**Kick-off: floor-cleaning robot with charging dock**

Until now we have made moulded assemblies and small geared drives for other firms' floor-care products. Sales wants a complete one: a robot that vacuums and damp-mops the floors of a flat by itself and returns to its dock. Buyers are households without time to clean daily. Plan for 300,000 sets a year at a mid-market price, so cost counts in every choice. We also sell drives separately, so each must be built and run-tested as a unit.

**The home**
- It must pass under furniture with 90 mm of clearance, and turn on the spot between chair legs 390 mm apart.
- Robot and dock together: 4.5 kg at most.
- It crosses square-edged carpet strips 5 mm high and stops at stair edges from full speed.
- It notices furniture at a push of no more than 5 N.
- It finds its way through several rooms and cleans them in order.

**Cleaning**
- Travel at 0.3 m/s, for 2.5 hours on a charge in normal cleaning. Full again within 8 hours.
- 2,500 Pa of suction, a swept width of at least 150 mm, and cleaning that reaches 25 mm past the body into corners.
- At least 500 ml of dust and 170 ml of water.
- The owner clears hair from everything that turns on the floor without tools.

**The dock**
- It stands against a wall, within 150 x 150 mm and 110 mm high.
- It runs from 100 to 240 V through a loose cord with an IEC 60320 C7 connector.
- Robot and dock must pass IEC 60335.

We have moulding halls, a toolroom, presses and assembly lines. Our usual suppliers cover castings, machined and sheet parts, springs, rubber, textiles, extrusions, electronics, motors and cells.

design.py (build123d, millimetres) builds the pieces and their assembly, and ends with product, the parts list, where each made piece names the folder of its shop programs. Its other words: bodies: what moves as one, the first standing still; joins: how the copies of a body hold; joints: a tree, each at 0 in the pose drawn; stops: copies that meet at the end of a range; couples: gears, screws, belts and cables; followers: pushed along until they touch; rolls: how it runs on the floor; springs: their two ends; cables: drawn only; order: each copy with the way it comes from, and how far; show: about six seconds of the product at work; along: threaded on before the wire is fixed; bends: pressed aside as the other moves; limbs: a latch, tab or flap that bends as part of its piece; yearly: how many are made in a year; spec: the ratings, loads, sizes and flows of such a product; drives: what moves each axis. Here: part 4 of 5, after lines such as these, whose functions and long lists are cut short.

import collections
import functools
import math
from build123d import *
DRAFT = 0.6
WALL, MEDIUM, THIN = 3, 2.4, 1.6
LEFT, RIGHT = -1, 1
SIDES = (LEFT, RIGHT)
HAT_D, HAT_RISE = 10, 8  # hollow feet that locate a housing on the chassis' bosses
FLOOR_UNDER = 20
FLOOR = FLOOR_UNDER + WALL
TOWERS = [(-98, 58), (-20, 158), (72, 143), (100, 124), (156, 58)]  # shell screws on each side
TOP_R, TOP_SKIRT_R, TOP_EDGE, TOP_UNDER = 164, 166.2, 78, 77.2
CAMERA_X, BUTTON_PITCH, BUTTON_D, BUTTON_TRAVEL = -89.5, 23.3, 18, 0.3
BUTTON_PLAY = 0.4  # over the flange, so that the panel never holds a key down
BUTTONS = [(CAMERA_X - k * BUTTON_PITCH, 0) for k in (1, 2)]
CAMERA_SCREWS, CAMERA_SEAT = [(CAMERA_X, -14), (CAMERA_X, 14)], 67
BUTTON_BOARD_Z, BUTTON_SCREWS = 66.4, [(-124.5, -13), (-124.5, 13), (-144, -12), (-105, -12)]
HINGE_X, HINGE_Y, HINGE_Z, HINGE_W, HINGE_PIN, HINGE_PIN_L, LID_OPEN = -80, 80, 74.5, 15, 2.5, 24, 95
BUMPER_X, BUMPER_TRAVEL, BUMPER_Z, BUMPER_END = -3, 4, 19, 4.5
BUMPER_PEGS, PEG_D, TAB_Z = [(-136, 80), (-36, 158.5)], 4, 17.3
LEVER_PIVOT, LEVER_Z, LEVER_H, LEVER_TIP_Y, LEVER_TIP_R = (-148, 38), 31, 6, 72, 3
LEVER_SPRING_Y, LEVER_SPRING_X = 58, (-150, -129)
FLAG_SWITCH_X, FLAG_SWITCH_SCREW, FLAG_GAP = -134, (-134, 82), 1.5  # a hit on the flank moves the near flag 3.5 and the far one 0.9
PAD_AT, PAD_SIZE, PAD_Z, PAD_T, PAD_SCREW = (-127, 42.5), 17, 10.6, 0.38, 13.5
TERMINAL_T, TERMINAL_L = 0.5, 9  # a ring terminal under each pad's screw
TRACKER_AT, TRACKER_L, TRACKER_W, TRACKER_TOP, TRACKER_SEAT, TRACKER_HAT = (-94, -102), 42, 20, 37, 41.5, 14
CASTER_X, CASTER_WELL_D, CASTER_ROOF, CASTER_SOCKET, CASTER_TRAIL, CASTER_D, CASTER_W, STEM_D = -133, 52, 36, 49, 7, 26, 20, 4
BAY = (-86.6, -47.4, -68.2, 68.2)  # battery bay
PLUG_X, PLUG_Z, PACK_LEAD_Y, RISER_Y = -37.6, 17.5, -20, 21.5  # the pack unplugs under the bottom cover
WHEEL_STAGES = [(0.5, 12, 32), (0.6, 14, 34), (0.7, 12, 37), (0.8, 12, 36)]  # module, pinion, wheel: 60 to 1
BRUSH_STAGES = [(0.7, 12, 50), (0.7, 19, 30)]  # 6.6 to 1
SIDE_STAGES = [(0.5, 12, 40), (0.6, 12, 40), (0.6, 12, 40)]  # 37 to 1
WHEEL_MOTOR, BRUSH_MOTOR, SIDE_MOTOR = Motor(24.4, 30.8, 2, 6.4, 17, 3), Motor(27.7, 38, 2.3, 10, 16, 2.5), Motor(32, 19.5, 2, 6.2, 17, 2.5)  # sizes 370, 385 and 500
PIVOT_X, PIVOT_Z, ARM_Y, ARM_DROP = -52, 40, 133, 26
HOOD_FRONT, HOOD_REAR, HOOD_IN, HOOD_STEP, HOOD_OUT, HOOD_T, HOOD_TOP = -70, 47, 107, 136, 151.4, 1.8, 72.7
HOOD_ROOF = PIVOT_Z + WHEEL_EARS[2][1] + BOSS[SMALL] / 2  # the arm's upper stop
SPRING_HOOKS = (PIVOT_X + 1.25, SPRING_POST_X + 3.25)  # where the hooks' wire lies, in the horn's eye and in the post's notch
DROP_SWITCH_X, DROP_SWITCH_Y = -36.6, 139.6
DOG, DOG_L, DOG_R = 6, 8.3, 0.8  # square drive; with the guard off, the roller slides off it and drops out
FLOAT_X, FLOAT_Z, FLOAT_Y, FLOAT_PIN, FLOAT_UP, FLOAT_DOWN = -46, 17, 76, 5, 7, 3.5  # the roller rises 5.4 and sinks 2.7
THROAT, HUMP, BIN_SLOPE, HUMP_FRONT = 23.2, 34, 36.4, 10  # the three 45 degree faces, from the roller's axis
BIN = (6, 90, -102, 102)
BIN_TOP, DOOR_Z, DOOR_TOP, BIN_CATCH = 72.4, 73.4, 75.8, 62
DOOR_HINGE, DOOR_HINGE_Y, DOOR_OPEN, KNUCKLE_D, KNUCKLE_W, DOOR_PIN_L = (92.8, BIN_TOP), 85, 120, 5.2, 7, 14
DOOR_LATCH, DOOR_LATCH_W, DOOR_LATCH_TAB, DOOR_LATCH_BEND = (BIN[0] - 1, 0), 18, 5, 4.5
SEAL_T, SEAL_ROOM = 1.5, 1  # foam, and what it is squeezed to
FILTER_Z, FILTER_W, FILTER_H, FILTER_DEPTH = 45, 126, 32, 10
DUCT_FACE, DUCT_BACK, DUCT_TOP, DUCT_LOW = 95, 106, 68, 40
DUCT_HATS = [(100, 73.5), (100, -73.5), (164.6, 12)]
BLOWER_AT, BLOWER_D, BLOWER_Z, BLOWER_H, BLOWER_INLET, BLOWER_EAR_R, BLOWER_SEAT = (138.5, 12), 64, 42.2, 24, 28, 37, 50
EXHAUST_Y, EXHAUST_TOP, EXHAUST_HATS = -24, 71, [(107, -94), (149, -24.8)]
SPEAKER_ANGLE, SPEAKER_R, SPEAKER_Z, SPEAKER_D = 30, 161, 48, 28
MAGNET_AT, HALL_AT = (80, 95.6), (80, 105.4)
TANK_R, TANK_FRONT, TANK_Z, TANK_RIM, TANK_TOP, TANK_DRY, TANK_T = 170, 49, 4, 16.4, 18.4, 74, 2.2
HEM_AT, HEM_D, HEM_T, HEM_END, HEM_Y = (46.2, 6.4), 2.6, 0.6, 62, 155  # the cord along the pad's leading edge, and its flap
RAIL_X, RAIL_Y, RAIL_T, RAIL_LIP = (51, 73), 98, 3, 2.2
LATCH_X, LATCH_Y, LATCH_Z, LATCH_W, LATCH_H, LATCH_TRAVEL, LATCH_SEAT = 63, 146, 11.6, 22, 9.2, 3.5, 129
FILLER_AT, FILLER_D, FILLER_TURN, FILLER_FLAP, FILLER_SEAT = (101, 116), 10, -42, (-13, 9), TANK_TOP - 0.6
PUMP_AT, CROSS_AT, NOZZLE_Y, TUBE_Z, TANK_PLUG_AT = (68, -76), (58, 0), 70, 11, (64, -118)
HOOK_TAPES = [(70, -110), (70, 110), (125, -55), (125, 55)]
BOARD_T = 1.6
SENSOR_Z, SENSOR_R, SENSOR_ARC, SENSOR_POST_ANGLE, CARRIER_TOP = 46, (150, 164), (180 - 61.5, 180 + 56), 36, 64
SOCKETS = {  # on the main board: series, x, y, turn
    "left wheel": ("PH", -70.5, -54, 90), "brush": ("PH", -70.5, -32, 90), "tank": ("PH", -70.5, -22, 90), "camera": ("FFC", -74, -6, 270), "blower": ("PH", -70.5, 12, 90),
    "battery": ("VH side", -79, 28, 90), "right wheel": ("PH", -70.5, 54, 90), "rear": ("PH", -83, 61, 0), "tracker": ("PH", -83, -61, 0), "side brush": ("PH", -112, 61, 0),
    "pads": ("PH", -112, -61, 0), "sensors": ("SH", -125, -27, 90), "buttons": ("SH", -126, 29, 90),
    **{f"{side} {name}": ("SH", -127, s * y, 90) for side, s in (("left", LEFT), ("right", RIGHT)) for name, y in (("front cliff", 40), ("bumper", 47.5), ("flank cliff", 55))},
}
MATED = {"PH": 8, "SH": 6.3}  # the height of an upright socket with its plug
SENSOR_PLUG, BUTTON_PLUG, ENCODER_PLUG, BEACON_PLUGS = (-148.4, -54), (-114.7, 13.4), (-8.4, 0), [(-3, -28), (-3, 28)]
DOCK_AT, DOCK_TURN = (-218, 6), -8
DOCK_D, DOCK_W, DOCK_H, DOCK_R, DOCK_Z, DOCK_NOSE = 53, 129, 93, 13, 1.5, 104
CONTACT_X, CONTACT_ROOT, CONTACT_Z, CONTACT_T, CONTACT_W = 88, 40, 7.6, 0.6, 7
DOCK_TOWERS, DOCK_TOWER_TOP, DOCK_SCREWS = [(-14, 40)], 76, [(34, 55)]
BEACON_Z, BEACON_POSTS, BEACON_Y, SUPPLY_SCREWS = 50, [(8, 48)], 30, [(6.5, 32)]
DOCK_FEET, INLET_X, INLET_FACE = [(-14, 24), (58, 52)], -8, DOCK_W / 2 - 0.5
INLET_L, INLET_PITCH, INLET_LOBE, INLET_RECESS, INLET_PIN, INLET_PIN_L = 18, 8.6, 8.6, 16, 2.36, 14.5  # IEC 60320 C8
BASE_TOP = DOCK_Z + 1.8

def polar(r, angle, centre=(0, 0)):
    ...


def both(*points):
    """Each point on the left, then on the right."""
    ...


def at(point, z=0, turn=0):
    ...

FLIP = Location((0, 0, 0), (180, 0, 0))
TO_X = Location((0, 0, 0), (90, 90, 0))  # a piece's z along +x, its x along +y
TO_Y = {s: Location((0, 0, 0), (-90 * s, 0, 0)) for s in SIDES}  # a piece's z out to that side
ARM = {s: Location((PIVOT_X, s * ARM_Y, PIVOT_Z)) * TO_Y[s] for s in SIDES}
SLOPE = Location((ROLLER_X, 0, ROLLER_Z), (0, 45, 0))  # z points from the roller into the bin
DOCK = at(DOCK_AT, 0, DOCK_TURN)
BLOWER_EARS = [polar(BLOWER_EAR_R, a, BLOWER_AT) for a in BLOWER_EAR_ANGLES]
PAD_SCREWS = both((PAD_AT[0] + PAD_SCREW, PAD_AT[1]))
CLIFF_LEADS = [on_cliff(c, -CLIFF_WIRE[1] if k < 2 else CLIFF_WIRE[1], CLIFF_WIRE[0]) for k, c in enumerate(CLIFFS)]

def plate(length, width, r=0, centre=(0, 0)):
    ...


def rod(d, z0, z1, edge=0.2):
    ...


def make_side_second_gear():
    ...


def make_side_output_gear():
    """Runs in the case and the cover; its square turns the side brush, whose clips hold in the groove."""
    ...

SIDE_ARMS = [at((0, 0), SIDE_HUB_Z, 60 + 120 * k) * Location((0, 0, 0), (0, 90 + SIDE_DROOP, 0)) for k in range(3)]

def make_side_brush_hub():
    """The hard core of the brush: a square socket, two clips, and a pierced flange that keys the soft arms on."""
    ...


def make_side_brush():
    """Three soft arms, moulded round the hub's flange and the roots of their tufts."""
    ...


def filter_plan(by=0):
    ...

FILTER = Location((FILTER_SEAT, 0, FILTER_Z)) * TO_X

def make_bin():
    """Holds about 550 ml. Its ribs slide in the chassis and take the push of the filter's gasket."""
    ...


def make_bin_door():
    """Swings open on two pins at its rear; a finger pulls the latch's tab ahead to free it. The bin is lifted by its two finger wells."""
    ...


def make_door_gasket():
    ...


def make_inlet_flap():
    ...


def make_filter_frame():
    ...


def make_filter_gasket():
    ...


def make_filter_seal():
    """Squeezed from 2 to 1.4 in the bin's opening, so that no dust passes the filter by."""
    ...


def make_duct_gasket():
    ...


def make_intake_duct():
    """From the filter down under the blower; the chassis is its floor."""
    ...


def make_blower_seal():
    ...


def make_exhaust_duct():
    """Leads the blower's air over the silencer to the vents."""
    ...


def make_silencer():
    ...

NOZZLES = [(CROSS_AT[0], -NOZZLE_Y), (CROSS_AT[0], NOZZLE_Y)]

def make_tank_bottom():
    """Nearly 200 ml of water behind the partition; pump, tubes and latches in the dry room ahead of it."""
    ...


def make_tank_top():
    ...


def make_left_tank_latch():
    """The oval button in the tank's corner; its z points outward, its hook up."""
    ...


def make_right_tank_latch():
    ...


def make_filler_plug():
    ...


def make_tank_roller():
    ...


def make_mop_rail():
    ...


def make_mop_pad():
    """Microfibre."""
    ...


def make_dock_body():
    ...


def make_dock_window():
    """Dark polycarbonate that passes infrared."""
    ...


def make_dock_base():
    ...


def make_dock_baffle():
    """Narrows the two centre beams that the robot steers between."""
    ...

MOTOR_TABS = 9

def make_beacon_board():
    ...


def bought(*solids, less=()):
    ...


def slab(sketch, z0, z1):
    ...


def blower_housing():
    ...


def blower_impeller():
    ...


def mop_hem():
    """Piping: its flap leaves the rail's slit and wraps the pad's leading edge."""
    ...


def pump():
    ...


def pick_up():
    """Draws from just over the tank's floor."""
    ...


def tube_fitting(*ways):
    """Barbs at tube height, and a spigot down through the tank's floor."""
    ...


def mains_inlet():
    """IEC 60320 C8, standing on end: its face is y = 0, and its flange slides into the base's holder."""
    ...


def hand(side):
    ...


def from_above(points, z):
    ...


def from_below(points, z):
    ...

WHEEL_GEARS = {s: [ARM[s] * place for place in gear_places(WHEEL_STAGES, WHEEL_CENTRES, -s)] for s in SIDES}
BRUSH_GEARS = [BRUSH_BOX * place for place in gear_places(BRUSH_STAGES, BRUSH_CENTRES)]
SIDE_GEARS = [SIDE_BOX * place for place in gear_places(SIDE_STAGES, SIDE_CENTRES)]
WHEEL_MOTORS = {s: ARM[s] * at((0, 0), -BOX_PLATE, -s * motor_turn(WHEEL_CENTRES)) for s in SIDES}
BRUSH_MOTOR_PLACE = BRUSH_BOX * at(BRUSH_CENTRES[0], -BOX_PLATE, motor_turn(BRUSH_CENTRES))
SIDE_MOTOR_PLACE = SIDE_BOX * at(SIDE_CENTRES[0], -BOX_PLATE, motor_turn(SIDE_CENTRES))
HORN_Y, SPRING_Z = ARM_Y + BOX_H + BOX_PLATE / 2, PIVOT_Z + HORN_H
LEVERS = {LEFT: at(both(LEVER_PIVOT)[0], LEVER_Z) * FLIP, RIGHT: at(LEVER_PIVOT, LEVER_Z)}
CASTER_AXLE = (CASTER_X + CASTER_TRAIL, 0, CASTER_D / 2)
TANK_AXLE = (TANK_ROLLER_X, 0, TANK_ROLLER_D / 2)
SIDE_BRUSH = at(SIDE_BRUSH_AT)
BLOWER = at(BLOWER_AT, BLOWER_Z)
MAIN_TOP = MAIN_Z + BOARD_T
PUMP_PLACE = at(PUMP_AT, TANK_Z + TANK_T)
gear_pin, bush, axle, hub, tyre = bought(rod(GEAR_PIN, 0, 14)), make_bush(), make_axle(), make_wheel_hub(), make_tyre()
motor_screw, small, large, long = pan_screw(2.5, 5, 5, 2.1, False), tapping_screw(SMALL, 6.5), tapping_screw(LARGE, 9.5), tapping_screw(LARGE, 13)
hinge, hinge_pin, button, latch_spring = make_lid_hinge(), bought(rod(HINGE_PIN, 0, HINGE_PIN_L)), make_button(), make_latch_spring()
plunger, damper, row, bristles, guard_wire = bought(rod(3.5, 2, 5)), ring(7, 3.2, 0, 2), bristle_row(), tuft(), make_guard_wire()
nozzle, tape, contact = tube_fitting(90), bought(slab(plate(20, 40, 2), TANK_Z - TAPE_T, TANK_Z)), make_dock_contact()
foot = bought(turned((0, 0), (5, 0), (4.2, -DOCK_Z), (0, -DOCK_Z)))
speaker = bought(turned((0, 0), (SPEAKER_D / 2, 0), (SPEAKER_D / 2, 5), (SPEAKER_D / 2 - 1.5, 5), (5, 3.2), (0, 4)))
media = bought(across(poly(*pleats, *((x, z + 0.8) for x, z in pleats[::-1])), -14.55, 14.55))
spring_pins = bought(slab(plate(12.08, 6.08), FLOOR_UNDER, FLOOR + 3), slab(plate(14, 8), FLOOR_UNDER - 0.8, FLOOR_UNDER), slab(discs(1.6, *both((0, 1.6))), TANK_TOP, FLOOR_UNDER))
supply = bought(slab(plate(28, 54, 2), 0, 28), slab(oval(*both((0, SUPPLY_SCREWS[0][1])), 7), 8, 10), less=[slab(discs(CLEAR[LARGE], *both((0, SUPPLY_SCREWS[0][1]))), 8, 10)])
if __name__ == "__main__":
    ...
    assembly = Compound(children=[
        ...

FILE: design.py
        SIDE_GEARS[2] * make_side_second_gear(),  # Side second gear-1
        SIDE_GEARS[3] * make_side_output_gear(),  # Side output gear-1
        SIDE_BRUSH * make_side_brush_hub(),  # Side brush hub-1
        SIDE_BRUSH * make_side_brush(),  # Side brush-1
        *[SIDE_BRUSH * arm * bristles for arm in SIDE_ARMS],  # Tuft
        Location() * make_bin(),  # Bin-1
        Location() * make_bin_door(),  # Bin door-1
        *[Location((DOOR_HINGE[0], s * DOOR_HINGE_Y + DOOR_PIN_L / 2, DOOR_HINGE[1])) * TO_Y[LEFT] * gear_pin for s in SIDES],  # Door pin
        at((0, 0), DOOR_Z - SEAL_T) * make_door_gasket(),  # Door gasket-1
        SLOPE * at((0, 0), BIN_SLOPE + MEDIUM) * make_inlet_flap(),  # Inlet flap-1
        at(MAGNET_AT, FLOOR + MEDIUM) * bought(rod(6, 0, 3)),  # Bin magnet-1
        FILTER * make_filter_frame(),  # Filter frame-1
        FILTER * at((0, 0), 1.4 - FILTER_DEPTH) * bought(slab(filter_plan(-1.5), 0, 0.4)),  # Filter mesh-1
        FILTER * media,  # Filter-1
        FILTER * at((0, 0), 1.5) * make_filter_gasket(),  # Filter gasket-1
        FILTER * FLIP * make_filter_seal(),  # Filter seal-1
        at(HALL_AT, FLOOR) * bought(slab(plate(12, 4), 0, 9)),  # Bin detector-1
        Location() * make_intake_duct(),  # Intake duct-1
        at((0, 0), FLOOR - SEAL_ROOM) * make_duct_gasket(),  # Duct gasket-1
        Location() * make_exhaust_duct(),  # Exhaust duct-1
        *[p * large for p in from_above(DUCT_HATS + EXHAUST_HATS, FLOOR + HAT_RISE + 2)],  # Duct screw
        at((0, 0), FLOOR) * make_silencer(),  # Silencer-1
        at(BLOWER_AT, DUCT_LOW) * make_blower_seal(),  # Blower seal-1
        *[p * damper for p in from_above(BLOWER_EARS, BLOWER_SEAT)],  # Blower damper
        BLOWER * blower_housing(),  # Blower-1
        BLOWER * blower_impeller(),  # Impeller-1
        *[p * long for p in from_above(BLOWER_EARS, BLOWER_SEAT + 4)],  # Blower screw
        at(polar(SPEAKER_R - 0.25, SPEAKER_ANGLE), SPEAKER_Z, SPEAKER_ANGLE) * Location((0, 0, 0), (0, 90 - DRAFT, 0)) * speaker,  # Speaker-1
        at(TANK_PLUG_AT) * spring_pins,  # Tank socket-1
        Location() * make_tank_bottom(),  # Tank bottom-1
        Location() * make_tank_top(),  # Tank top-1
        Location((LATCH_X, -LATCH_Y, LATCH_Z)) * TO_Y[LEFT] * make_left_tank_latch(),  # Left tank latch-1
        Location((LATCH_X, LATCH_Y, LATCH_Z)) * TO_Y[RIGHT] * make_right_tank_latch(),  # Right tank latch-1
        *[Location((LATCH_X, s * LATCH_SEAT, LATCH_Z)) * TO_Y[s] * latch_spring for s in SIDES],  # Latch spring
        at(FILLER_AT, FILLER_SEAT, FILLER_TURN) * make_filler_plug(),  # Filler plug-1
        Location(TANK_AXLE) * TO_Y[LEFT] * make_tank_roller(),  # Tank roller-1
        Location(TANK_AXLE) * TO_Y[LEFT] * at((0, 0), -7) * gear_pin,  # Tank roller pin-1
        PUMP_PLACE * pump(),  # Pump-1
        at((TANK_DRY + TANK_T / 2, PUMP_AT[1])) * bought(slab(plate(3, 9), TANK_Z + TANK_T, TANK_RIM + 1.2), less=[Location((-3, 0, TUBE_Z)) * TO_X * rod(2.5, 0, 6)]),  # Pump grommet-1
        at((TANK_DRY + 3, PUMP_AT[1])) * pick_up(),  # Pick-up-1
        at(CROSS_AT) * tube_fitting(0, 90, 270),  # Tube cross-1
        *[at(p, 0, turn) * nozzle for p, turn in zip(NOZZLES, (0, 180))],  # Nozzle
        at(TANK_PLUG_AT) * bought(slab(plate(12.08, 6.08), TANK_RIM, TANK_TOP), slab(plate(14, 8), TANK_TOP - 4, TANK_RIM)),  # Tank contacts-1
        *[at(p) * tape for p in HOOK_TAPES],  # Hook tape
        Location() * make_mop_rail(),  # Mop rail-1
        Location() * mop_hem(),  # Mop hem-1
        Location() * make_mop_pad(),  # Mop pad-1
        DOCK * make_dock_body(),  # Dock body-1
        DOCK * make_dock_window(),  # Dock window-1
        DOCK * make_dock_base(),  # Dock base-1
        *[DOCK * p * long for p in from_below(both(*DOCK_TOWERS), DOCK_TOWER_TOP - 2)],  # Dock tower screw
        *[DOCK * p * small for p in from_below(both(*DOCK_SCREWS), BASE_TOP - 0.2)],  # Dock foot screw
        *[DOCK * at((0, s * PAD_AT[1])) * contact for s in SIDES],  # Dock contact
        *[DOCK * p * small for p in from_above(both((CONTACT_ROOT, PAD_AT[1])), CONTACT_Z + CONTACT_T)],  # Contact screw
        DOCK * at((SUPPLY_SCREWS[0][0], 0), BASE_TOP) * supply,  # Dock supply-1
        *[DOCK * p * large for p in from_above(both(*SUPPLY_SCREWS), BASE_TOP + 10)],  # Supply screw
        DOCK * at((INLET_X, INLET_FACE), BASE_TOP) * mains_inlet(),  # Mains inlet-1
        DOCK * at((0, 0), BEACON_Z) * make_beacon_board(),  # Beacon board-1
        DOCK * at((0, 0), BEACON_Z + BOARD_T) * make_dock_baffle(),  # Dock baffle-1
        *[DOCK * p * long for p in from_above(both(*BEACON_POSTS), BEACON_Z + BOARD_T + 2)],  # Baffle screw
        *[DOCK * p * foot for p in from_above(both(*DOCK_FEET), DOCK_Z)],  # Dock foot
    ])


# The product
WHITE, GREY, BLACK, SMOKED = "white plastic", "light grey plastic", "black plastic", "#0a0a0c plastic"
POM, PLATED = "acetal (POM)", "nickel"
MADE = {
    ("ABS", WHITE): ["Upper shell", "Front panel", "Lid", "Lid hinge", "Bumper", "Bumper strip", "Bottom cover", "Left wheel housing", "Right wheel housing", "Cleaning tool"],
    ("ABS V0", WHITE): ["Chassis", "Dock body", "Dock base"],
    ("PC-ABS", WHITE): ["Intake duct", "Exhaust duct"],
    ("PA6-GF30", GREY): ["Left gear case", "Right gear case", "Left gear cover", "Right gear cover", "Brush gear case", "Brush gear cover"],
    ("ABS", GREY): ["Brush frame", "Brush guard", "Filter frame"],
    ("ABS", BLACK): ["Camera bracket", "Sensor carrier", "Cliff shade", "Tracker funnel", "Wheel hub", "Dock baffle"],
    ("PC", "#d4d5d8 paint"): ["Button"],
    ("ABS", "#e8481c plastic"): ["Roller core"],
    ("ABS", "clear"): ["Bin", "Bin door"],
    ("PC", "#8d9195 plastic"): ["Tank bottom", "Tank top", "Mop rail"],
    ("PC", SMOKED): ["Bumper band", "Dock window", "Cliff housing"],
    ("PC", "clear"): ["Camera window"],
    (POM, WHITE): ["Motor pinion", "Second gear", "Axle gear", "Brush pinion", "Roller gear", "Side second gear", "Side brush hub", "Left tank latch", "Right tank latch"],
    (POM, GREY): ["Caster fork", "Roller cap", "Side gear case", "Side gear cover"],
    (POM, BLACK): ["Tank roller", "Bumper lever"],
    ("PA6", "#e9e4d0 plastic"): ["First gear", "Third gear", "Brush gear", "Side first gear", "Side output gear"],
    ("PA6", BLACK): ["Caster roller"],
    ("TPE", "black rubber"): ["Tyre"],
    ("TPU", "#e8481c plastic"): ["Roller sleeve"],
    ("TPE", WHITE): ["Side brush"],
    ("rubber EPDM", "#d2d2d5 plastic"): ["Rubber strip"],
    ("rubber EPDM", "dark grey rubber"): ["Bellows", "Guard lip", "Inlet flap"],
    ("silicone", WHITE): ["Filler plug"],
    ("foam", "black foam"): ["Inlet seal", "Door gasket", "Filter seal", "Filter gasket", "Duct gasket", "Blower seal", "Silencer", "Battery pad"],
    ("fabric", "grey fabric"): ["Mop pad"],
    ("cold-heading steel C10C", "zinc steel"): ["Axle", "Caster stem"],
    ("sintered bronze", "bronze"): ["Bush"],
    ("stainless steel 304", "stainless steel"): ["Guard wire", "Wheel spring", "Lever spring", "Latch spring"],
    ("brass C260", PLATED): ["Charging pad"],
    ("phosphor bronze", PLATED): ["Dock contact"],
    ("FR4", "green"): ["Main board", "Sensor board", "Button board", "Cliff board", "Encoder board", "Beacon board"],
}
STANDARD = {
    "TAPPING 2.2x6.5": ["Button board screw", "Strip screw", "Lever screw", "Switch screw", "Pad screw", "Cliff screw", "Tracker screw", "Frame screw", "Dock foot screw", "Contact screw"],
    "TAPPING 2.2x9.5": ["Camera screw", "Case screw"],
    "TAPPING 2.9x9.5": ["Board screw", "Cover screw", "Funnel screw", "Housing screw", "Mount screw", "Duct screw", "Supply screw"],
    "TAPPING 2.9x13": ["Shell screw", "Carrier screw", "Blower screw", "Dock tower screw", "Baffle screw"],
    "ISO7045 M3x5": ["Wheel motor screw"], "ISO7045 M2.5x5": ["Motor screw"],  # with a locking patch
    "ISO7089 M3": ["Lever washer"], "ISO2338 2x14": ["Gear pin", "Tank roller pin"], "ISO2338 2.5x24": ["Hinge pin"], "ISO2338 3x26": ["Caster axle"],
    "BEARING 688": ["Bearing inner ring", "Bearing outer ring"], "MAGNET 6x3": ["Bin magnet"], "FOOT 10x1.5": ["Dock foot"],
}
UNITS = {  # what it is sold as: each piece's material, finish and grams
    "brushed DC motor size 370, 12 V 5 W, 6000 rpm, with tail shaft": {"Wheel motor": ("steel", "zinc steel", 51), "Wheel rotor": ("steel", "steel", 1.2)},
    "brushed DC motor size 385, 14.4 V 10 W, 8000 rpm": {"Brush motor": ("steel", "zinc steel", 75), "Brush rotor": ("steel", "steel", 1.2)},
    "brushed DC motor size 500, 12 V 2 W, 6000 rpm": {"Side motor": ("steel", "zinc steel", 44), "Side rotor": ("steel", "steel", 0.8)},
    "brushless blower motor 14.4 V 25 W, 2500 Pa, with driver, PWM input and tachometer": {"Blower": ("PC", BLACK, 125), "Impeller": ("PC", GREY, 35)},
    "lithium-ion battery pack 4S2P 18650, 14.4 V 5200 mAh, with protection board and thermistor": {"Battery": ("PVC", "#1f5fc4 plastic", 400)},
    "camera module 3.3 V 0.3 W with 137 degree lens": {"Camera": ("glass", BLACK, 5)},
    "optical flow sensor module 3.3 V 0.1 W": {"Floor tracker": ("PC", BLACK, 6)},
    "tactile switch 6 x 6 x 5, 32 V 50 mA, 1.6 N": {"Key switch": ("PA6", BLACK, 0.2), "Key plunger": ("PA6", BLACK, 0.05)},
    "microswitch with hinged lever, 30 V 0.1 A": {"Drop switch": ("PA6", BLACK, 0.6), "Drop switch lever": ("stainless steel", "stainless steel", 0.1)},
    "slotted optical switch 3.3 V 10 mA, 4 mm gap": {"Bumper switch": ("PC", BLACK, 1.5)},
    "Hall switch module 3.3 V": {"Bin detector": ("PC", BLACK, 0.6)},
    "plastic-bonded ring magnet 12 x 2 x 2.5, 6 poles on its face": {"Encoder disc": ("ferrite", BLACK, 1)},
    "speaker 28 mm, 8 ohm 1 W": {"Speaker": ("steel", BLACK, 8)},
    "micro peristaltic water pump 5 V 0.5 W, 1 to 3 ml/min": {"Pump": ("PA6", WHITE, 14)},
    "spring-pin connector, 2 poles, 1 A": {"Tank socket": ("PA6", BLACK, 0.8)},
    "contact pad connector, 2 poles, 1 A": {"Tank contacts": ("PA6", BLACK, 0.6)},
    "wire grip ring for a 4 mm caster stem": {"Grip ring": ("spring steel", "steel", 0.02)},
    "knurled hinge pin 2 x 14, stainless": {"Door pin": ("stainless steel", "stainless steel", 0.35)},
    "crimp ring terminal M2, 0.5 mm2": {"Pad terminal": ("brass", "tin", 0.2)},
    "keder piping, 2.6 mm cord with a 15 mm flap": {"Mop hem": ("fabric", GREY, 4)},
    "latching wire-to-wire connector, 3 poles, 3 mm pitch, 8 A": {"Battery socket": ("PA6", BLACK, 1.2), "Battery plug": ("PA6", WHITE, 0.8)},
    "suction elbow with strainer for a 3 mm spigot": {"Pick-up": ("PP", WHITE, 0.2)},
    "silicone wall grommet 3 mm": {"Pump grommet": ("silicone", WHITE, 0.3)},
    "barbed cross for 2 mm tube": {"Tube cross": ("PP", WHITE, 0.2)},
    "barbed elbow for 2 mm tube": {"Nozzle": ("PP", WHITE, 0.2)},
    "self-adhesive hook-and-loop tape 20 x 40": {"Hook tape": ("fabric", GREY, 0.5)},
    "rubber damping washer 7 x 3.2 x 2": {"Blower damper": ("rubber", "black rubber", 0.1)},
    "pleated filter paper E11, 120 x 29 x 9": {"Filter": ("paper", WHITE, 5)},
    "nylon filter mesh, 0.2 mm": {"Filter mesh": ("fabric", GREY, 0.6)},
    "nylon bristle strip on a 2.8 mm T-back, 7.5 mm trim": {"Bristle row": ("PA6", BLACK, 4)},
    "nylon bristle tuft, 35 mm": {"Tuft": ("PA6", "#e6e2d6 plastic", 0.2)},
    "potted double-insulated power supply module, 100-240 V to 19.8 V 1 A, with fuse": {"Dock supply": ("PC", BLACK, 75)},
    "mains inlet IEC 60320 C8, 250 V 2.5 A": {"Mains inlet": ("PA6", BLACK, 4)},
}
pieces = {name: {"folder": name.lower().replace(" ", "_"), "material": material, "finish": finish} for (material, finish), names in MADE.items() for name in names}
pieces |= {name: {"bought": size} for size, names in STANDARD.items() for name in names}
pieces |= {name: {"bought": unit, "material": m, "finish": f, "grams": g} for unit, parts in UNITS.items() for name, (m, f, g) in parts.items()}
for name, size in (("Wheel motor", WHEEL_MOTOR), ("Brush motor", BRUSH_MOTOR), ("Side motor", SIDE_MOTOR)):
    pieces[name]["threads"] = [{"male": False, "d": size.screw, "pitch": {2.5: 0.45, 3: 0.5}[size.screw], "from": [0, y, 0], "to": [0, y, -4]} for _, y in both((0, size.holes / 2))]
for name in ("Dock contact", "Tuft", "Bristle row", "Grip ring"):
    pieces[name]["flexible"] = True

X, Y, UP, DOWN, AHEAD = [1, 0, 0], [0, 1, 0], [0, 0, 1], [0, 0, -1], [-1, 0, 0]
OUT = {s: [0, s, 0] for s in SIDES}
UNDOCK, BIN_LIFT = 260, 62
UP_SLOPE = [math.sqrt(0.5), 0, math.sqrt(0.5)]


def copies(name, *numbers):
    return [f"{name}-{n}" for n in numbers]


def first_of(name, count):
    return copies(name, *range(1, count + 1))


def spot(place):
    return [round(v, 3) for v in place.position]


def put(names, way=None, travel=110, **more):
    return {"put": [names] if isinstance(names, str) else names, **({"from": way, "travel": travel} if way else {}), **more}


def group(name, *steps):
    return {"group": name, "steps": list(steps)}


def hinge_joint(name, on, point, axis, **more):
    return {"name": name, "type": "hinge", "on": on, "moves": name, "at": list(point), "axis": axis, **more}


def slide_joint(name, on, point, axis, travel, **more):
    return {"name": name, "type": "slide", "on": on, "moves": name, "at": list(point), "axis": axis, "range": [0, travel], **more}


bodies, joints, couples, joins, stops, springs, followers = {"chassis": ["Chassis-1"]}, [], [], [], [], [], []


def gear_train(output, on, names, gears, stages, places, axis):
    """A hinge for the rotor and each idle gear, each coupled to the next one toward the output."""
    for name, place in zip(names, places):
        joints.append(hinge_joint(name, on, spot(place), axis))
    for k in reversed(range(len(names))):
        couples.append({"follows": names[k], "drive": [*names, output][k + 1], "ratio": -stages[k][2] / stages[k][1], "between": gears[k:k + 2]})


arm_steps = {}
for n, s in enumerate(SIDES, 1):
    side, Side = hand(s), hand(s).title()
    case, cover, housing, arm, wheel = f"{Side} gear case-1", f"{Side} gear cover-1", f"{Side} wheel housing-1", f"{side} arm", f"{side} wheel"
    pins, screws = copies("Gear pin", *range(3 * n - 2, 3 * n + 1)), copies("Case screw", *range(3 * n - 2, 3 * n + 1))
    bushes, motor_bolts = copies("Bush", 2 * n - 1, 2 * n), copies("Wheel motor screw", 2 * n - 1, 2 * n)
    gears = [f"{g}-{n}" for g in ("Motor pinion", "First gear", "Second gear", "Third gear", "Axle gear")]
    train = [f"{side} {part}" for part in ("rotor", "first gear", "second gear", "third gear")]
    motor, rotor, board, disc, pin, centre, tread = (f"{p}-{n}" for p in ("Wheel motor", "Wheel rotor", "Encoder board", "Encoder disc", "Axle", "Wheel hub", "Tyre"))
    bodies |= {arm: [case, cover, motor, board, *pins, *screws, *bushes, *motor_bolts], wheel: [centre, tread, pin, gears[4]],
               train[0]: [rotor, gears[0], disc], **{name: [gear] for name, gear in zip(train[1:], gears[1:])}}
    joints += [hinge_joint(arm, "chassis", spot(ARM[s]), Y, range=[0, ARM_DROP], lifted=True, holds_by="load"), hinge_joint(wheel, arm, spot(WHEEL_GEARS[s][4]), Y)]
    gear_train(wheel, arm, train, gears, WHEEL_STAGES, WHEEL_GEARS[s], Y)
    joins += [[p, case, "press"] for p in pins + bushes] + [[gears[0], rotor, "press"], [disc, rotor, "press"], [board, motor, "solder"], [pin, centre, "press"],
                                                            [gears[4], pin, "press"], [tread, centre, "press"], [f"Drop switch-{n}", housing, "press"]]
    stops += [{"joint": arm, "at": angle, "between": [cover, housing]} for angle in (0, ARM_DROP)]
    springs.append({"copy": f"Wheel spring-{n}", "from": ["chassis", [SPRING_HOOKS[1], s * HORN_Y, SPRING_Z]], "to": [arm, [SPRING_HOOKS[0], s * HORN_Y, SPRING_Z]]})
    bodies[f"{side} drop switch"] = [f"Drop switch lever-{n}"]
    joints.append(hinge_joint(f"{side} drop switch", "chassis", (DROP_SWITCH_X - 0.75, s * DROP_SWITCH_Y, HOOD_ROOF + HOOD_T + 12.2), OUT[LEFT], range=[0, 10]))
    followers.append({"joint": f"{side} drop switch", "between": [f"Drop switch lever-{n}", cover], "toward": -1})
    arm_steps[s] = [group(f"{side} tyre", put(centre), put(tread, OUT[s]), put(pin, OUT[-s])),
                    group(arm, put(case), put(bushes[0], OUT[-s]), put([bushes[1], *pins], OUT[s]), put([motor, rotor], OUT[-s]), put(motor_bolts, OUT[s]),
                          put(board, OUT[-s]), put(disc, OUT[-s]), put(f"@{side} tyre", OUT[-s]), put(gears[4], OUT[s]), put(gears[2], OUT[s]), put(gears[3], OUT[s]),
                          put(gears[1], OUT[s]), put(gears[0], OUT[s]), put(cover, OUT[s]), put(screws, OUT[s])),
                    put(f"@{arm}", UP), put(housing, UP), put([f"Drop switch-{n}", f"Drop switch lever-{n}"], UP), put(f"Wheel spring-{n}", UP)]

    lever_name, latch_name, latch = f"{side} lever", f"{side} latch", f"{Side} tank latch-1"
    bodies |= {lever_name: [f"Bumper lever-{n}"], latch_name: [latch]}
    joints.append(hinge_joint(lever_name, "chassis", spot(LEVERS[s]), [0, 0, -s], range=[0, 9]))
    followers.append({"joint": lever_name, "between": [f"Bumper lever-{n}", "Bumper-1"], "toward": -1})
    springs += [{"copy": f"Lever spring-{n}", "from": ["chassis", [LEVER_SPRING_X[1], s * LEVER_SPRING_Y, LEVER_Z]], "to": [lever_name, [LEVER_SPRING_X[0], s * LEVER_SPRING_Y, LEVER_Z]]},
                {"copy": f"Latch spring-{n}", "from": ["tank", [LATCH_X, s * LATCH_SEAT, LATCH_Z]], "to": [latch_name, [LATCH_X, s * LATCH_Y, LATCH_Z]]}]
    stops += [{"joint": latch_name, "at": travel, "between": [latch, "Tank top-1"]} for travel in (0, LATCH_TRAVEL)]

bodies |= {
    "caster": ["Caster fork-1", "Caster stem-1", "Grip ring-1", "Caster axle-1"], "caster roller": ["Caster roller-1"],
    "brush frame": ["Brush frame-1", "Brush gear case-1", "Brush gear cover-1", "Brush motor-1", "Gear pin-7", "Bearing outer ring-1", "Bearing inner ring-2", "Roller cap-1",
                    "Brush guard-1", "Guard lip-1", *first_of("Guard wire", 2), *first_of("Frame screw", 2), *copies("Motor screw", 1, 2), *copies("Case screw", 7, 8, 9)],
    "main brush": ["Roller core-1", "Roller sleeve-1", *first_of("Bristle row", 2), "Roller gear-1", "Bearing inner ring-1", "Bearing outer ring-2"],
    "brush gear": ["Brush gear-1"], "brush rotor": ["Brush rotor-1", "Brush pinion-1"],
    "side brush": ["Side output gear-1", "Side brush hub-1", "Side brush-1", *first_of("Tuft", 3)], "side rotor": ["Side rotor-1", "Motor pinion-3"],
    "side first gear": ["Side first gear-1"], "side second gear": ["Side second gear-1"], "blower": ["Impeller-1"],
    "bumper": ["Bumper-1", "Bumper band-1", "Rubber strip-1", "Bumper strip-1", *first_of("Strip screw", 7)],
    "lid": ["Lid-1", *first_of("Lid hinge", 2), *first_of("Hinge pin", 2)],
    "home button": ["Button-1", "Key plunger-1"], "power button": ["Button-2", "Key plunger-2"],
    "bin": ["Bin-1", "Inlet flap-1", "Bin magnet-1", "Filter frame-1", "Filter mesh-1", "Filter-1", "Filter gasket-1", "Filter seal-1", *first_of("Door pin", 2)],
    "bin door": ["Bin door-1", "Door gasket-1"],
    "tank": ["Tank bottom-1", "Tank top-1", "Filler plug-1", "Tank roller pin-1", "Pump-1", "Pump grommet-1", "Pick-up-1", "Tube cross-1", "Tank contacts-1", "Mop rail-1", "Mop hem-1", "Mop pad-1",
             *first_of("Nozzle", 2), *first_of("Hook tape", 4), *first_of("Latch spring", 2)],
    "tank roller": ["Tank roller-1"],
    "dock": ["Dock body-1", "Dock window-1", "Dock base-1", "Dock supply-1", "Mains inlet-1", "Beacon board-1", "Dock baffle-1", *first_of("Dock foot", 4),
             *(c for name in ("Dock tower screw", "Dock foot screw", "Dock contact", "Contact screw", "Supply screw", "Baffle screw") for c in first_of(name, 2))],
}
joints += [
    hinge_joint("caster", "chassis", (CASTER_X, 0, CASTER_ROOF + 5), UP), hinge_joint("caster roller", "caster", CASTER_AXLE, Y),
    hinge_joint("brush frame", "chassis", (FLOAT_X, FLOAT_Y + 6, FLOAT_Z), OUT[LEFT], range=[-FLOAT_DOWN, FLOAT_UP], lifted=True, holds_by="load"),
    hinge_joint("main brush", "brush frame", spot(BRUSH_GEARS[2]), Y), hinge_joint("side brush", "chassis", spot(SIDE_GEARS[3]), UP),
    hinge_joint("blower", "chassis", (*BLOWER_AT, BLOWER_Z + BLOWER_H), UP),
    slide_joint("bumper", "chassis", (*BUMPER_PEGS[0], BUMPER_Z - 1), X, BUMPER_TRAVEL),  # its sideways give and yaw are in the strip's windows
    hinge_joint("lid", "chassis", (HINGE_X, HINGE_Y, HINGE_Z), OUT[LEFT], range=[0, LID_OPEN], holds_by="hand"),
    *(slide_joint(name, "chassis", (*p, TOP_UNDER), DOWN, BUTTON_TRAVEL, range=[-BUTTON_PLAY, BUTTON_TRAVEL], holds_by=[f"Key plunger-{n}", f"Key switch-{n}"]) for n, (name, p) in enumerate(zip(("home button", "power button"), BUTTONS), 1)),
    slide_joint("bin", "chassis", (sum(BIN[:2]) / 2, 0, FILTER_Z), UP, BIN_LIFT, comes_out=True, holds_by=["Filter gasket-1", "Intake duct-1"], after={"lid": LID_OPEN}),
    hinge_joint("bin door", "bin", (DOOR_HINGE[0], DOOR_HINGE_Y, DOOR_HINGE[1]), Y, range=[0, DOOR_OPEN], holds_by="hand", after={"lid": LID_OPEN, "bin": BIN_LIFT, "door latch": DOOR_LATCH_BEND}),
    slide_joint("tank", "chassis", (RAIL_X[1], 0, TANK_RIM), X, 130, comes_out=True, after={"left latch": LATCH_TRAVEL, "right latch": LATCH_TRAVEL}, holds_by=["Left tank latch-1", "Chassis-1"]),
    *(slide_joint(f"{hand(s)} latch", "tank", (LATCH_X, s * LATCH_Y, LATCH_Z), OUT[-s], LATCH_TRAVEL) for s in SIDES),
    hinge_joint("tank roller", "tank", TANK_AXLE, Y),
    slide_joint("dock", "chassis", (*DOCK_AT, DOCK_Z), AHEAD, UNDOCK, loose=True),
]
gear_train("main brush", "brush frame", ["brush rotor", "brush gear"], ["Brush pinion-1", "Brush gear-1", "Roller gear-1"], BRUSH_STAGES, BRUSH_GEARS, Y)
gear_train("side brush", "chassis", ["side rotor", "side first gear", "side second gear"], ["Motor pinion-3", "Side first gear-1", "Side second gear-1", "Side output gear-1"], SIDE_STAGES, SIDE_GEARS, UP)
stops += [
    {"joint": "brush frame", "at": -FLOAT_DOWN, "between": ["Brush frame-1", "Bottom cover-1"]}, {"joint": "brush frame", "at": FLOAT_UP, "between": ["Brush frame-1", "Chassis-1"]},
    *({"joint": "bumper", "at": travel, "between": ["Bumper strip-1", "Chassis-1"]} for travel in (0, BUMPER_TRAVEL)),
    {"joint": "lid", "at": 0, "between": ["Lid-1", "Upper shell-1"]}, *({"joint": "lid", "at": LID_OPEN, "between": [h, "Front panel-1"]} for h in first_of("Lid hinge", 2)),
    *({"joint": name, "at": travel, "between": between} for n, name in enumerate(("home button", "power button"), 1)
      for travel, between in ((-BUTTON_PLAY, [f"Button-{n}", "Front panel-1"]), (BUTTON_TRAVEL, [f"Key plunger-{n}", f"Key switch-{n}"]))),
    {"joint": "tank", "at": 0, "between": ["Tank top-1", "Chassis-1"]}, {"joint": "bin", "at": 0, "between": ["Bin-1", "Chassis-1"]},
    {"joint": "bin door", "at": 0, "between": ["Door gasket-1", "Bin-1"]}, {"joint": "bin door", "at": DOOR_OPEN, "between": ["Bin door-1", "Bin-1"]},
]
limbs = [{"name": "door latch", "of": "Bin door-1", "box": [[DOOR_LATCH[0] - 2, -DOOR_LATCH_W, BIN_CATCH - DOOR_LATCH_TAB - 1], [DOOR_LATCH[0] + 1, DOOR_LATCH_W, DOOR_Z - 0.2]],
          "at": [DOOR_LATCH[0] - 1, 0, DOOR_Z], "axis": Y, "range": [0, DOOR_LATCH_BEND]}]
bends = [["Bellows-1", "Brush frame-1"], *([c, "Bottom cover-1"] for c in first_of("Dock contact", 2))]
JOINS = {
    "press": [("Caster stem-1", "Caster fork-1"), ("Door pin-1", "Bin-1"), ("Door pin-2", "Bin-1"), ("Gear pin-7", "Brush gear case-1"), ("Gear pin-8", "Side gear case-1"), ("Gear pin-9", "Side gear case-1"),
              ("Brush pinion-1", "Brush rotor-1"), ("Motor pinion-3", "Side rotor-1"), ("Bearing outer ring-1", "Brush gear case-1"), ("Roller gear-1", "Bearing inner ring-1"),
              ("Bearing outer ring-2", "Roller core-1"), ("Roller cap-1", "Bearing inner ring-2"), ("Roller sleeve-1", "Roller core-1"),
              ("Hinge pin-1", "Lid hinge-1"), ("Hinge pin-2", "Lid hinge-2"), ("Pick-up-1", "Pump-1"),
              ("Filter seal-1", "Bin-1"), ("Bin detector-1", "Chassis-1"), ("Tank socket-1", "Chassis-1"), ("Tank contacts-1", "Tank top-1"), ("Filler plug-1", "Tank top-1"),
              ("Tube cross-1", "Tank bottom-1"), ("Nozzle-1", "Tank bottom-1"), ("Nozzle-2", "Tank bottom-1"), ("Pump grommet-1", "Pump-1")],
    "snap": [("Front panel-1", "Upper shell-1"), ("Brush guard-1", "Brush frame-1"), ("Tank roller pin-1", "Tank bottom-1"), ("Caster axle-1", "Caster fork-1"),
             ("Grip ring-1", "Caster stem-1"), ("Side brush hub-1", "Side output gear-1"), ("Bottom cover-1", "Chassis-1")],
    "weld": [("Lid hinge-1", "Lid-1"), ("Lid hinge-2", "Lid-1"), ("Tank top-1", "Tank bottom-1")],
    # The flap is bonded along its upper edge only, so that suction lifts it, and the bellows' foot is bonded to the frame, which is another body
    "glue": [("Camera window-1", "Camera bracket-1"), ("Bumper band-1", "Bumper-1"), ("Rubber strip-1", "Bumper-1"), ("Dock window-1", "Dock body-1"), ("Bellows-1", "Chassis-1"),
             ("Guard lip-1", "Brush guard-1"), ("Inlet flap-1", "Bin-1"), ("Bin magnet-1", "Bin-1"), ("Filter gasket-1", "Filter frame-1"), ("Filter mesh-1", "Filter frame-1"),
             ("Filter-1", "Filter frame-1"), ("Blower seal-1", "Intake duct-1"), ("Silencer-1", "Chassis-1"), ("Battery pad-1", "Bottom cover-1"), ("Speaker-1", "Chassis-1"),
             ("Inlet seal-1", "Bellows-1"), ("Door gasket-1", "Bin door-1"), ("Filter seal-1", "Filter frame-1"), ("Duct gasket-1", "Chassis-1"),
             ("Battery socket-1", "Chassis-1"), ("Pump-1", "Tank bottom-1"), ("Mop rail-1", "Tank bottom-1"), *((row, "Roller sleeve-1") for row in first_of("Bristle row", 2)),
             *((t, "Tank bottom-1") for t in first_of("Hook tape", 4)), *((f, "Dock base-1") for f in first_of("Dock foot", 4))],
    "sew": [(t, "Mop pad-1") for t in ("Mop hem-1", *first_of("Hook tape", 4))],  # the pad clings to the hooks by its loops, and peels off
    "solder": [(k, "Button board-1") for k in first_of("Key switch", 2)],
    "overmould": [("Side brush-1", t) for t in ("Side brush hub-1", *first_of("Tuft", 3))] + [("Brush guard-1", w) for w in first_of("Guard wire", 2)],
    "rests": [("Cleaning tool-1", "Upper shell-1")],
}
joins += [[a, b, how] for how, between in JOINS.items() for a, b in between]
DOCK_OUT = [*polar(1, DOCK_TURN), 0]

robot_steps = [
    put("Chassis-1"),
    *(step for n in range(1, 5) for step in (group(f"cliff sensor {n}", put(f"Cliff housing-{n}"), put(f"Cliff shade-{n}", UP), put(f"Cliff board-{n}", UP)), put(f"@cliff sensor {n}", DOWN))),
    put(first_of("Cliff screw", 4), DOWN), put(first_of("Charging pad", 2), DOWN), put(first_of("Pad terminal", 2), DOWN), put(first_of("Pad screw", 2), DOWN),
    group("caster roller", put("Caster roller-1"), put("Caster axle-1", Y)),
    group("caster", put("Caster fork-1"), put("Caster stem-1", DOWN), put("Grip ring-1", UP), put("@caster roller", DOWN)), put("@caster", DOWN),
    put("Tracker funnel-1", UP), put(first_of("Funnel screw", 2), UP), put("Floor tracker-1", UP), put(first_of("Tracker screw", 2), UP),
    put(["Speaker-1", "Bin detector-1", "Silencer-1"], UP), put("Tank socket-1", DOWN),
    group("brush drive", put("Brush gear case-1"), put(["Bearing outer ring-1", "Bearing inner ring-1"], OUT[LEFT]), put("Gear pin-7", OUT[LEFT]), put(["Brush motor-1", "Brush rotor-1"], Y),
          put(copies("Motor screw", 1, 2), OUT[LEFT]), put("Roller gear-1", OUT[LEFT]), put("Brush gear-1", OUT[LEFT]), put("Brush pinion-1", OUT[LEFT]),
          put("Brush gear cover-1", OUT[LEFT]), put(copies("Case screw", 7, 8, 9), OUT[LEFT])),
    group("roller", put("Roller core-1"), put("Roller sleeve-1", OUT[LEFT], 180), *(put(f"Bristle row-{n}", [*polar(1, 180 * n)[:1], 0, 0]) for n in (1, 2)),
          put(["Bearing outer ring-2", "Bearing inner ring-2"], Y), put("Roller cap-1", Y)),
    group("brush module", put("Brush frame-1"), put("@brush drive", OUT[LEFT]), put(first_of("Frame screw", 2), OUT[LEFT])),
    put("@brush module", DOWN), put("Bellows-1", UP_SLOPE), put("Inlet seal-1", UP_SLOPE),
    *arm_steps[LEFT], *arm_steps[RIGHT], put(first_of("Housing screw", 6), UP),
    group("side drive", put("Side gear case-1"), put(copies("Gear pin", 8, 9), DOWN), put(["Side motor-1", "Side rotor-1"], UP), put(copies("Motor screw", 3, 4), DOWN),
          put("Side second gear-1", DOWN), put("Side first gear-1", DOWN), put("Side output gear-1", DOWN), put("Motor pinion-3", DOWN), put("Side gear cover-1", DOWN),
          put(copies("Case screw", 10, 11, 12), DOWN)),
    put("@side drive", UP), put(first_of("Mount screw", 3), UP),
    put("Duct gasket-1", UP), put("Intake duct-1", UP), put(first_of("Duct screw", 3), UP), put(["Blower seal-1", *first_of("Blower damper", 3)], UP), put(["Blower-1", "Impeller-1"], UP), put(first_of("Blower screw", 3), UP),
    put("Exhaust duct-1", UP), put(copies("Duct screw", 4, 5), UP),
    put(first_of("Bumper switch", 2), UP), put(first_of("Switch screw", 2), UP), put(first_of("Bumper lever", 2), UP), put(first_of("Lever washer", 2), UP),
    put(first_of("Lever screw", 2), UP), put(first_of("Lever spring", 2), UP),
    put("Sensor board-1", UP), put("Sensor carrier-1", UP), put(first_of("Carrier screw", 2), UP), put("Main board-1", UP), put(first_of("Board screw", 4), UP),
    group("buttons", put("Button board-1"), *(put([f"Key switch-{n}", f"Key plunger-{n}"], UP) for n in (1, 2))),
    group("shell", put("Upper shell-1"), put("Camera bracket-1", DOWN), put("Camera window-1", UP), put("Camera-1", DOWN), put(first_of("Camera screw", 2), DOWN),
          put("@buttons", DOWN), put(first_of("Button board screw", 4), DOWN)),
    put("@shell", UP), put(first_of("Shell screw", 2 * len(TOWERS)), DOWN),
    group("bumper", put("Bumper-1"), put(["Bumper band-1", "Rubber strip-1"], AHEAD, 200)), put("@bumper", AHEAD, 200), put("Bumper strip-1", DOWN), put(first_of("Strip screw", 7), DOWN),
    put(["Battery socket-1", "Battery plug-1"], DOWN), put("Battery-1", DOWN), group("cover", put("Bottom cover-1"), put("Battery pad-1", UP)), put("@cover", DOWN), put(first_of("Cover screw", 4), DOWN),
    put("@roller", path=[[0, DOG_L, 0], [0, 0, -80]]),
    # The guard and the side brush are moulded round their inserts
    group("guard", put(first_of("Guard wire", 2)), put("Brush guard-1", UP), put("Guard lip-1", DOWN)), put("@guard", DOWN),
    group("side brush", put(["Side brush hub-1", *first_of("Tuft", 3)]), put("Side brush-1", in_place="poured")), put("@side brush", DOWN),
    group("filter", put("Filter frame-1"), put("Filter mesh-1", X), put("Filter-1", X), put("Filter gasket-1", X), put("Filter seal-1", AHEAD)),
    group("bin door", put("Bin door-1"), put("Door gasket-1", DOWN)),
    group("bin", put("Bin-1"), put(["Inlet flap-1", "Bin magnet-1"], UP), put("@filter", X), put("@bin door", UP), *(put(f"Door pin-{n}", OUT[s]) for n, s in enumerate(SIDES, 1))),

    put("@bin", UP), put("Cleaning tool-1", UP),
    *(group(f"hinge {n}", put(f"Lid hinge-{n}"), put(f"Hinge pin-{n}", Y)) for n in (1, 2)),
    group("lid", put("Lid-1"), put("@hinge 1", DOWN), put("@hinge 2", DOWN)), put("@lid", UP), put(first_of("Button", 2), UP), put("Front panel-1", UP),
]
order = [
    group("tank roller", put("Tank roller-1"), put("Tank roller pin-1", Y)), group("pump", put("Pump-1"), put("Pump grommet-1", X), put("Pick-up-1", X)),
    group("tank top", put("Tank top-1"), put("Tank contacts-1", DOWN), put("Filler plug-1", UP)),
    group("tank", put("Tank bottom-1"), put("@pump", UP), put(["Tube cross-1", *first_of("Nozzle", 2), "Left tank latch-1", "Right tank latch-1"], UP), put(first_of("Latch spring", 2), UP),
          put("@tank top", UP), put("@tank roller", DOWN), put(first_of("Hook tape", 4), DOWN), put("Mop rail-1", AHEAD), put("Mop hem-1", Y, 2 * HEM_Y + 20), put("Mop pad-1", DOWN)),
    put("@tank"), group("robot", *robot_steps),
    put("@robot", AHEAD, 140, aside={f"{hand(s).title()} tank latch-1": [0, -s * LATCH_TRAVEL, 0] for s in SIDES}),
    group("dock", put("Dock base-1"), put(first_of("Dock contact", 2), UP), put(first_of("Contact screw", 2), UP), put(["Dock supply-1", "Mains inlet-1"], UP), put(first_of("Supply screw", 2), UP),
          put("Beacon board-1", UP), put("Dock baffle-1", UP), put(first_of("Baffle screw", 2), UP), put("Dock body-1", UP),
          put(first_of("Dock tower screw", 2) + first_of("Dock foot screw", 2), DOWN), put("Dock window-1", DOCK_OUT), put(first_of("Dock foot", 4), DOWN)),
    put("@dock", DOWN),
]


def lead(d, finish, *points, on="chassis", last_on=None):
    """A cable that runs smoothly through its points, and straight in its first and last span; its last two points may lie on another body."""
    spans = [Vector(b) - Vector(a) for a, b in zip(points, points[1:])]
    ways = [spans[0], *(a.normalized() + b.normalized() for a, b in zip(spans, spans[1:])), spans[-1]]
    ways[1], ways[-2] = spans[0], spans[-1]
    holders = [on] * (len(points) - 2) + [last_on or on] * 2
    return {"d": d, "finish": finish, "through": [[body, [round(v, 2) for v in p], [round(v, 3) for v in way.normalized()]] for body, p, way in zip(holders, points, ways)]}


def loom(d, finishes, *points, **bodies):
    """Cores side by side."""
    path, side, sides = lead(d, None, *points)["through"], Vector(0.1, 1, 0.1), []
    for _, _, way in path:
        side = (side - Vector(way) * side.dot(Vector(way))).normalized()
        sides.append(side)
    return [lead(d, finish, *(tuple(Vector(p) + side * d * (k - (len(finishes) - 1) / 2)) for p, side in zip(points, sides)), **bodies) for k, finish in enumerate(finishes)]


def out_of(socket, way, pole=0):
    """The first three points of a lead: its pole on the main board, the top of its plug, and the crown of its bend toward that bearing."""
    series, x, y, turn = SOCKETS[socket]
    foot, top = polar(pole, turn, (x, y)), MAIN_TOP + MATED[series]
    return [(*foot, MAIN_TOP), (*foot, top), (*polar(5.5, way, foot), top + 5)]


def out_of_battery(k):
    """The pack's leads leave their socket level with the board."""
    _, x, y, _ = SOCKETS["battery"]
    return [(x + along, y + 3.96 * k, MAIN_TOP + up) for along, up in ((0, 0.9), (8, 3), (20, 4.5))]


def to_terminal(side):
    x, y = PAD_SCREWS[1]
    z = FLOOR_UNDER - PAD_T - 1.2
    return on_side(side, (x, y + TERMINAL_L + 6.4, 30), (x, y + TERMINAL_L + 5.6, 22.4), (x, y + TERMINAL_L + 1, z), (x, y + TERMINAL_L, z))


def on_side(side, *points):
    return [(x, side * y, z) for x, y, z in points]


def on_piece(place, *points):
    return [spot(place * Location(p)) for p in points]


def past_wheel(side, z):
    """Between the hood of the tyre and the arm's spring."""
    return on_side(side, (-45, 129, z), (-33, 134.4, z), (-22, 138.2, z), (-8, 139.1, z), (30, 139.1, z))


RED, DARK, BLUE, YELLOW, TUBE = "red plastic", "black plastic", "blue plastic", "yellow plastic", "clear"
POWER, SIGNAL, SENSOR = (RED, DARK), (BLUE, YELLOW), (RED, BLUE, DARK)
SIDE_TAG, BRUSH_TAG = -SIDE_MOTOR.length - 3, -BRUSH_MOTOR.length - 3
CAMERA_Y, KEY_LOOP, KEY_LOOP_R = SOCKETS["camera"][2], (-98.7, 36), 16
# Rails: CELL 14.4 V from the pack through its protection board, an 8 A plug and a 5 A fuse; VBAT, 2.9 A at full load, from CELL through the main switch (SUD45P03),
#   which the power key closes and the controller holds; 5 V 2 A (AP63205) and 3.3 V 2 A (AP63203) from VBAT or DOCK;
#   DOCK 19.8 V 1 A from the dock's supply through a PTC and a switch that closes only on the robot, the contacts and pads, to the charger (BQ24650, 0.8 A and 16.8 V into CELL).
# Wheel motors: a DRV8871 each, 0.7 A limit, on plugs of 1 A and more; their Hall encoders and drop switches go to the controller; all by the "wheel" sockets.
# Brush motor (with a shunt), side motor (with a shunt and a PTC), pump (5 V): an AO3400A each, by the "brush", "side brush" and "tank" sockets.
# Blower: its own driver, with VBAT, PWM and tachometer by the "blower" socket. Speaker (PAM8302A) and bin detector: the "rear" socket.
# Cliff sensors and bumper switches: a socket each. Obstacle sensors, wall sensor and dock receivers: "sensors". Floor tracker: I2C. Camera: a flat cable to the mapping module.
# The leads of camera and keys lie in loops, so that they are plugged in with the shell held 100 above the board.
# There is no stop button: a key, a drop switch or a cliff signal makes the controller switch the drives off.
cables = [
    *(cable for k, finish in enumerate((RED, YELLOW, DARK), -1) for cable in (
        lead(1.8, finish, (BAY[1] - 2, PACK_LEAD_Y - 2 * k, PLUG_Z), (BAY[1] + 1, PACK_LEAD_Y - 2 * k, PLUG_Z), (PLUG_X + 3 * k, -9, PLUG_Z), (PLUG_X + 3 * k, -8, PLUG_Z)),
        lead(1.8, finish, *out_of_battery(k), (2 * k - 45, 26 + 3 * k, 59.5), (PLUG_X + 2 * k, RISER_Y + 1, 46), (PLUG_X + 2 * k, RISER_Y + 1, 25), (PLUG_X + 3 * k, 15, PLUG_Z), (PLUG_X + 3 * k, 14, PLUG_Z)))),
    *loom(1.3, POWER, *out_of("blower", 10), (-56, 17, 70), (-49.5, 32, 67.6), (-49.5, 108, 67.6), *past_wheel(RIGHT, 67.6), (56, 131, 67.6), (100, 96, 68), (125, 48, 69.8), (128.5, 33, 69.8), (128.5, 25, 69.8)),
    *loom(0.9, POWER, *out_of("rear", 125, -3), (-90.6, 73, 69.6), (-89, 92, 68), (-66, 116, 70), *past_wheel(RIGHT, 69.6), (58, 135, 69), (112, 106, 70), (136.4, 84, 69.6), (*polar(SPEAKER_R + 2.5, SPEAKER_ANGLE), 65),
         (*polar(SPEAKER_R + 2.5, SPEAKER_ANGLE), SPEAKER_Z + SPEAKER_D / 2)),
    *loom(0.9, SIGNAL, *out_of("rear", 135, 3), (-88, 72, 67), (-87.6, 92, 65.4), (-79, 112, 65.4), (-61, 122, 68), *past_wheel(RIGHT, 71.2), (52, 136, 71), (70, 124, 62), (*HALL_AT, 44), (*HALL_AT, FLOOR + 9)),
    *loom(1, POWER, *out_of("tank", -10), (-56, -27, 70.6), (-49.5, -42, 70), (-49.5, -108, 67.6), *past_wheel(LEFT, 67.6), (52, -132, 67), (62, -122, 61), (*TANK_PLUG_AT, 44), (*TANK_PLUG_AT, FLOOR + 3)),
    *(lead(1.2, finish, *out_of("brush", 0, pole), (-57, -33 + pole, 67), (-46, pole - 41, 63), *on_piece(BRUSH_MOTOR_PLACE, (-4, tag, BRUSH_TAG + 1), (-1, tag, BRUSH_TAG + 1)), last_on="brush frame")
      for finish, pole, tag in ((RED, 1, MOTOR_TABS), (DARK, -1, -MOTOR_TABS))),
    *(lead(1.2, finish, *out_of("side brush", 80, pole), *on_piece(SIDE_MOTOR_PLACE, (0, tag, SIDE_TAG - 1), (0, tag, SIDE_TAG)))
      for finish, pole, tag in ((RED, 1, MOTOR_TABS), (DARK, -1, -MOTOR_TABS))),
    *loom(0.9, POWER + SIGNAL, *out_of("tracker", 225), (-91, -73, 67), (-93, -86, 59), (-94, -97, 48), (-94, -97, TRACKER_SEAT + 1.2)),
    lead(1.2, RED, *out_of("pads", 270, -1), (-113, -72, 64), (-113, -71, 52), (-113, -62, 40), *to_terminal(LEFT)),
    lead(1.2, DARK, *out_of("pads", 270, 1), (-111, -72, 64), (-110, -70, 52), (-108, -55, 45), (-108, 32, 42), (-112, 53, 39), *to_terminal(RIGHT)),
    *loom(0.8, POWER + SIGNAL, *out_of("sensors", 215), (-135, -38, 67), (-138.4, -47, 59), (-138.4, -49, 42), (-143.6, -51.6, 36.2), (*SENSOR_PLUG, SENSOR_Z - MATED["SH"]), (*SENSOR_PLUG, SENSOR_Z)),
    *loom(0.8, SIGNAL, *out_of("buttons", -30), *((*polar(KEY_LOOP_R, 60 * k - 120, KEY_LOOP), 69 - 0.7 * k) for k in range(6)),
          (BUTTON_PLUG[0], BUTTON_PLUG[1] + 6, BUTTON_BOARD_Z - 1.5), (*BUTTON_PLUG, BUTTON_BOARD_Z - 0.8)),
    lead(0.3, "#c8862a plastic", *((x, CAMERA_Y, z) for x, z in ((-76, MAIN_TOP + 0.6), (-82, MAIN_TOP + 0.8), (-94, 60), (-132, 60), (-138, 60), (-139.6, 61.6), (-138, 63.2), (-132, 63.2),
                                                                (-96, 63.2), (CAMERA_X, CAMERA_SEAT - 3.3)))),
    lead(2.6, TUBE, (70.5, -56, TUBE_Z), (70.5, -8, TUBE_Z), (62.6, 0, TUBE_Z), (62, 0, TUBE_Z), on="tank"),
    *loom(1, POWER, (PUMP_AT[0], PUMP_AT[1] - 16, 10), (67, -104, 9), (64.4, -113.6, 9), (*TANK_PLUG_AT, 13), (*TANK_PLUG_AT, TANK_TOP - 4), on="tank"),
    *(lead(1.4, finish, *on_piece(DOCK, (INLET_X, INLET_FACE - INLET_L, z), (INLET_X + 0.8, 43.6, z), (-1, 33, z + 1), (-1, 27, z + 1)), on="dock") for finish, z in (("brown plastic", 18.4), (BLUE, 13.6))),
    *loom(1.2, POWER, *on_piece(DOCK, (-3, 18, BASE_TOP + 28), (-4, 19, 37), (-14, 26, 48), (-14, 28, 56), (-8.5, 28, 61.5), (*BEACON_PLUGS[1], 56), (*BEACON_PLUGS[1], BEACON_Z + BOARD_T)), on="dock"),
]
for k, s in enumerate(SIDES):
    side, front, flank = hand(s), CLIFF_LEADS[k], CLIFF_LEADS[k + 2]
    cables += [
        *loom(0.8, POWER + SIGNAL, *out_of(f"{side} wheel", 20 * s, -2 * s), *on_side(s, (-59, 58, 68), (-56, 68, 62), (-56, 78, 47)),
             *on_piece(WHEEL_MOTORS[s], *((ENCODER_PLUG[0], 0, -WHEEL_MOTOR.length - 1 - up) for up in (MATED["SH"], 0))), last_on=f"{side} arm"),
        *loom(0.9, SIGNAL, *out_of(f"{side} wheel", 40 * s, 6 * s), *on_side(s, (-60, 70, 69), (-56, 82, 66), (-53, 116, 63.6), (-39, 128, 63.6), (-33.4, 134, 63.6), (-33.4, DROP_SWITCH_Y - 2.9, 63.6))),
        *loom(0.8, SENSOR, *out_of(f"{side} front cliff", 180), *on_side(s, (-139, 39.6, 65), (-142.4, 38.6, 57), (-144, 35, 45), (-151.6, 33, 37)), (*front, 25), (*front, FLOOR_UNDER)),
        *loom(0.8, SENSOR, *out_of(f"{side} flank cliff", 80 * s), *on_side(s, (-121, 76, 69), (-104, 101, 68), (-82, 112, 61), (-72.5, 121, 46), (-72.5, 133, 38)), (*flank, 28), (*flank, FLOOR_UNDER)),
        *loom(0.8, SENSOR, *out_of(f"{side} bumper", 140 * s), *on_side(s, (-133.4, 57, 66), (-133, 62, 58), (-131.5, 65, 45), (FLAG_SWITCH_X, 67.6, 39), (FLAG_SWITCH_X, 67.6, LEVER_Z + 4))),
        lead(2.6, TUBE, *on_side(s, (CROSS_AT[0], 4.5, TUBE_Z), (CROSS_AT[0], 35, TUBE_Z), (CROSS_AT[0], NOZZLE_Y - 4.5, TUBE_Z)), on="tank"),
        lead(1.2, RED if s == LEFT else DARK, *on_piece(DOCK, (-3, -28 + s, BEACON_Z + BOARD_T), (-3, -28 + s, 56), (-7.5, -28 + s, 60), (-12, -28 + s, 54), (-12, 10 * s - 18, 30), (-12, 22 * s, 11),
                                                        (-3, 36 * s, 8), (10, 40 * s, 8), (28, 42 * s, 10), (CONTACT_ROOT - 3, PAD_AT[1] * s, CONTACT_Z + CONTACT_T)), on="dock"),
    ]
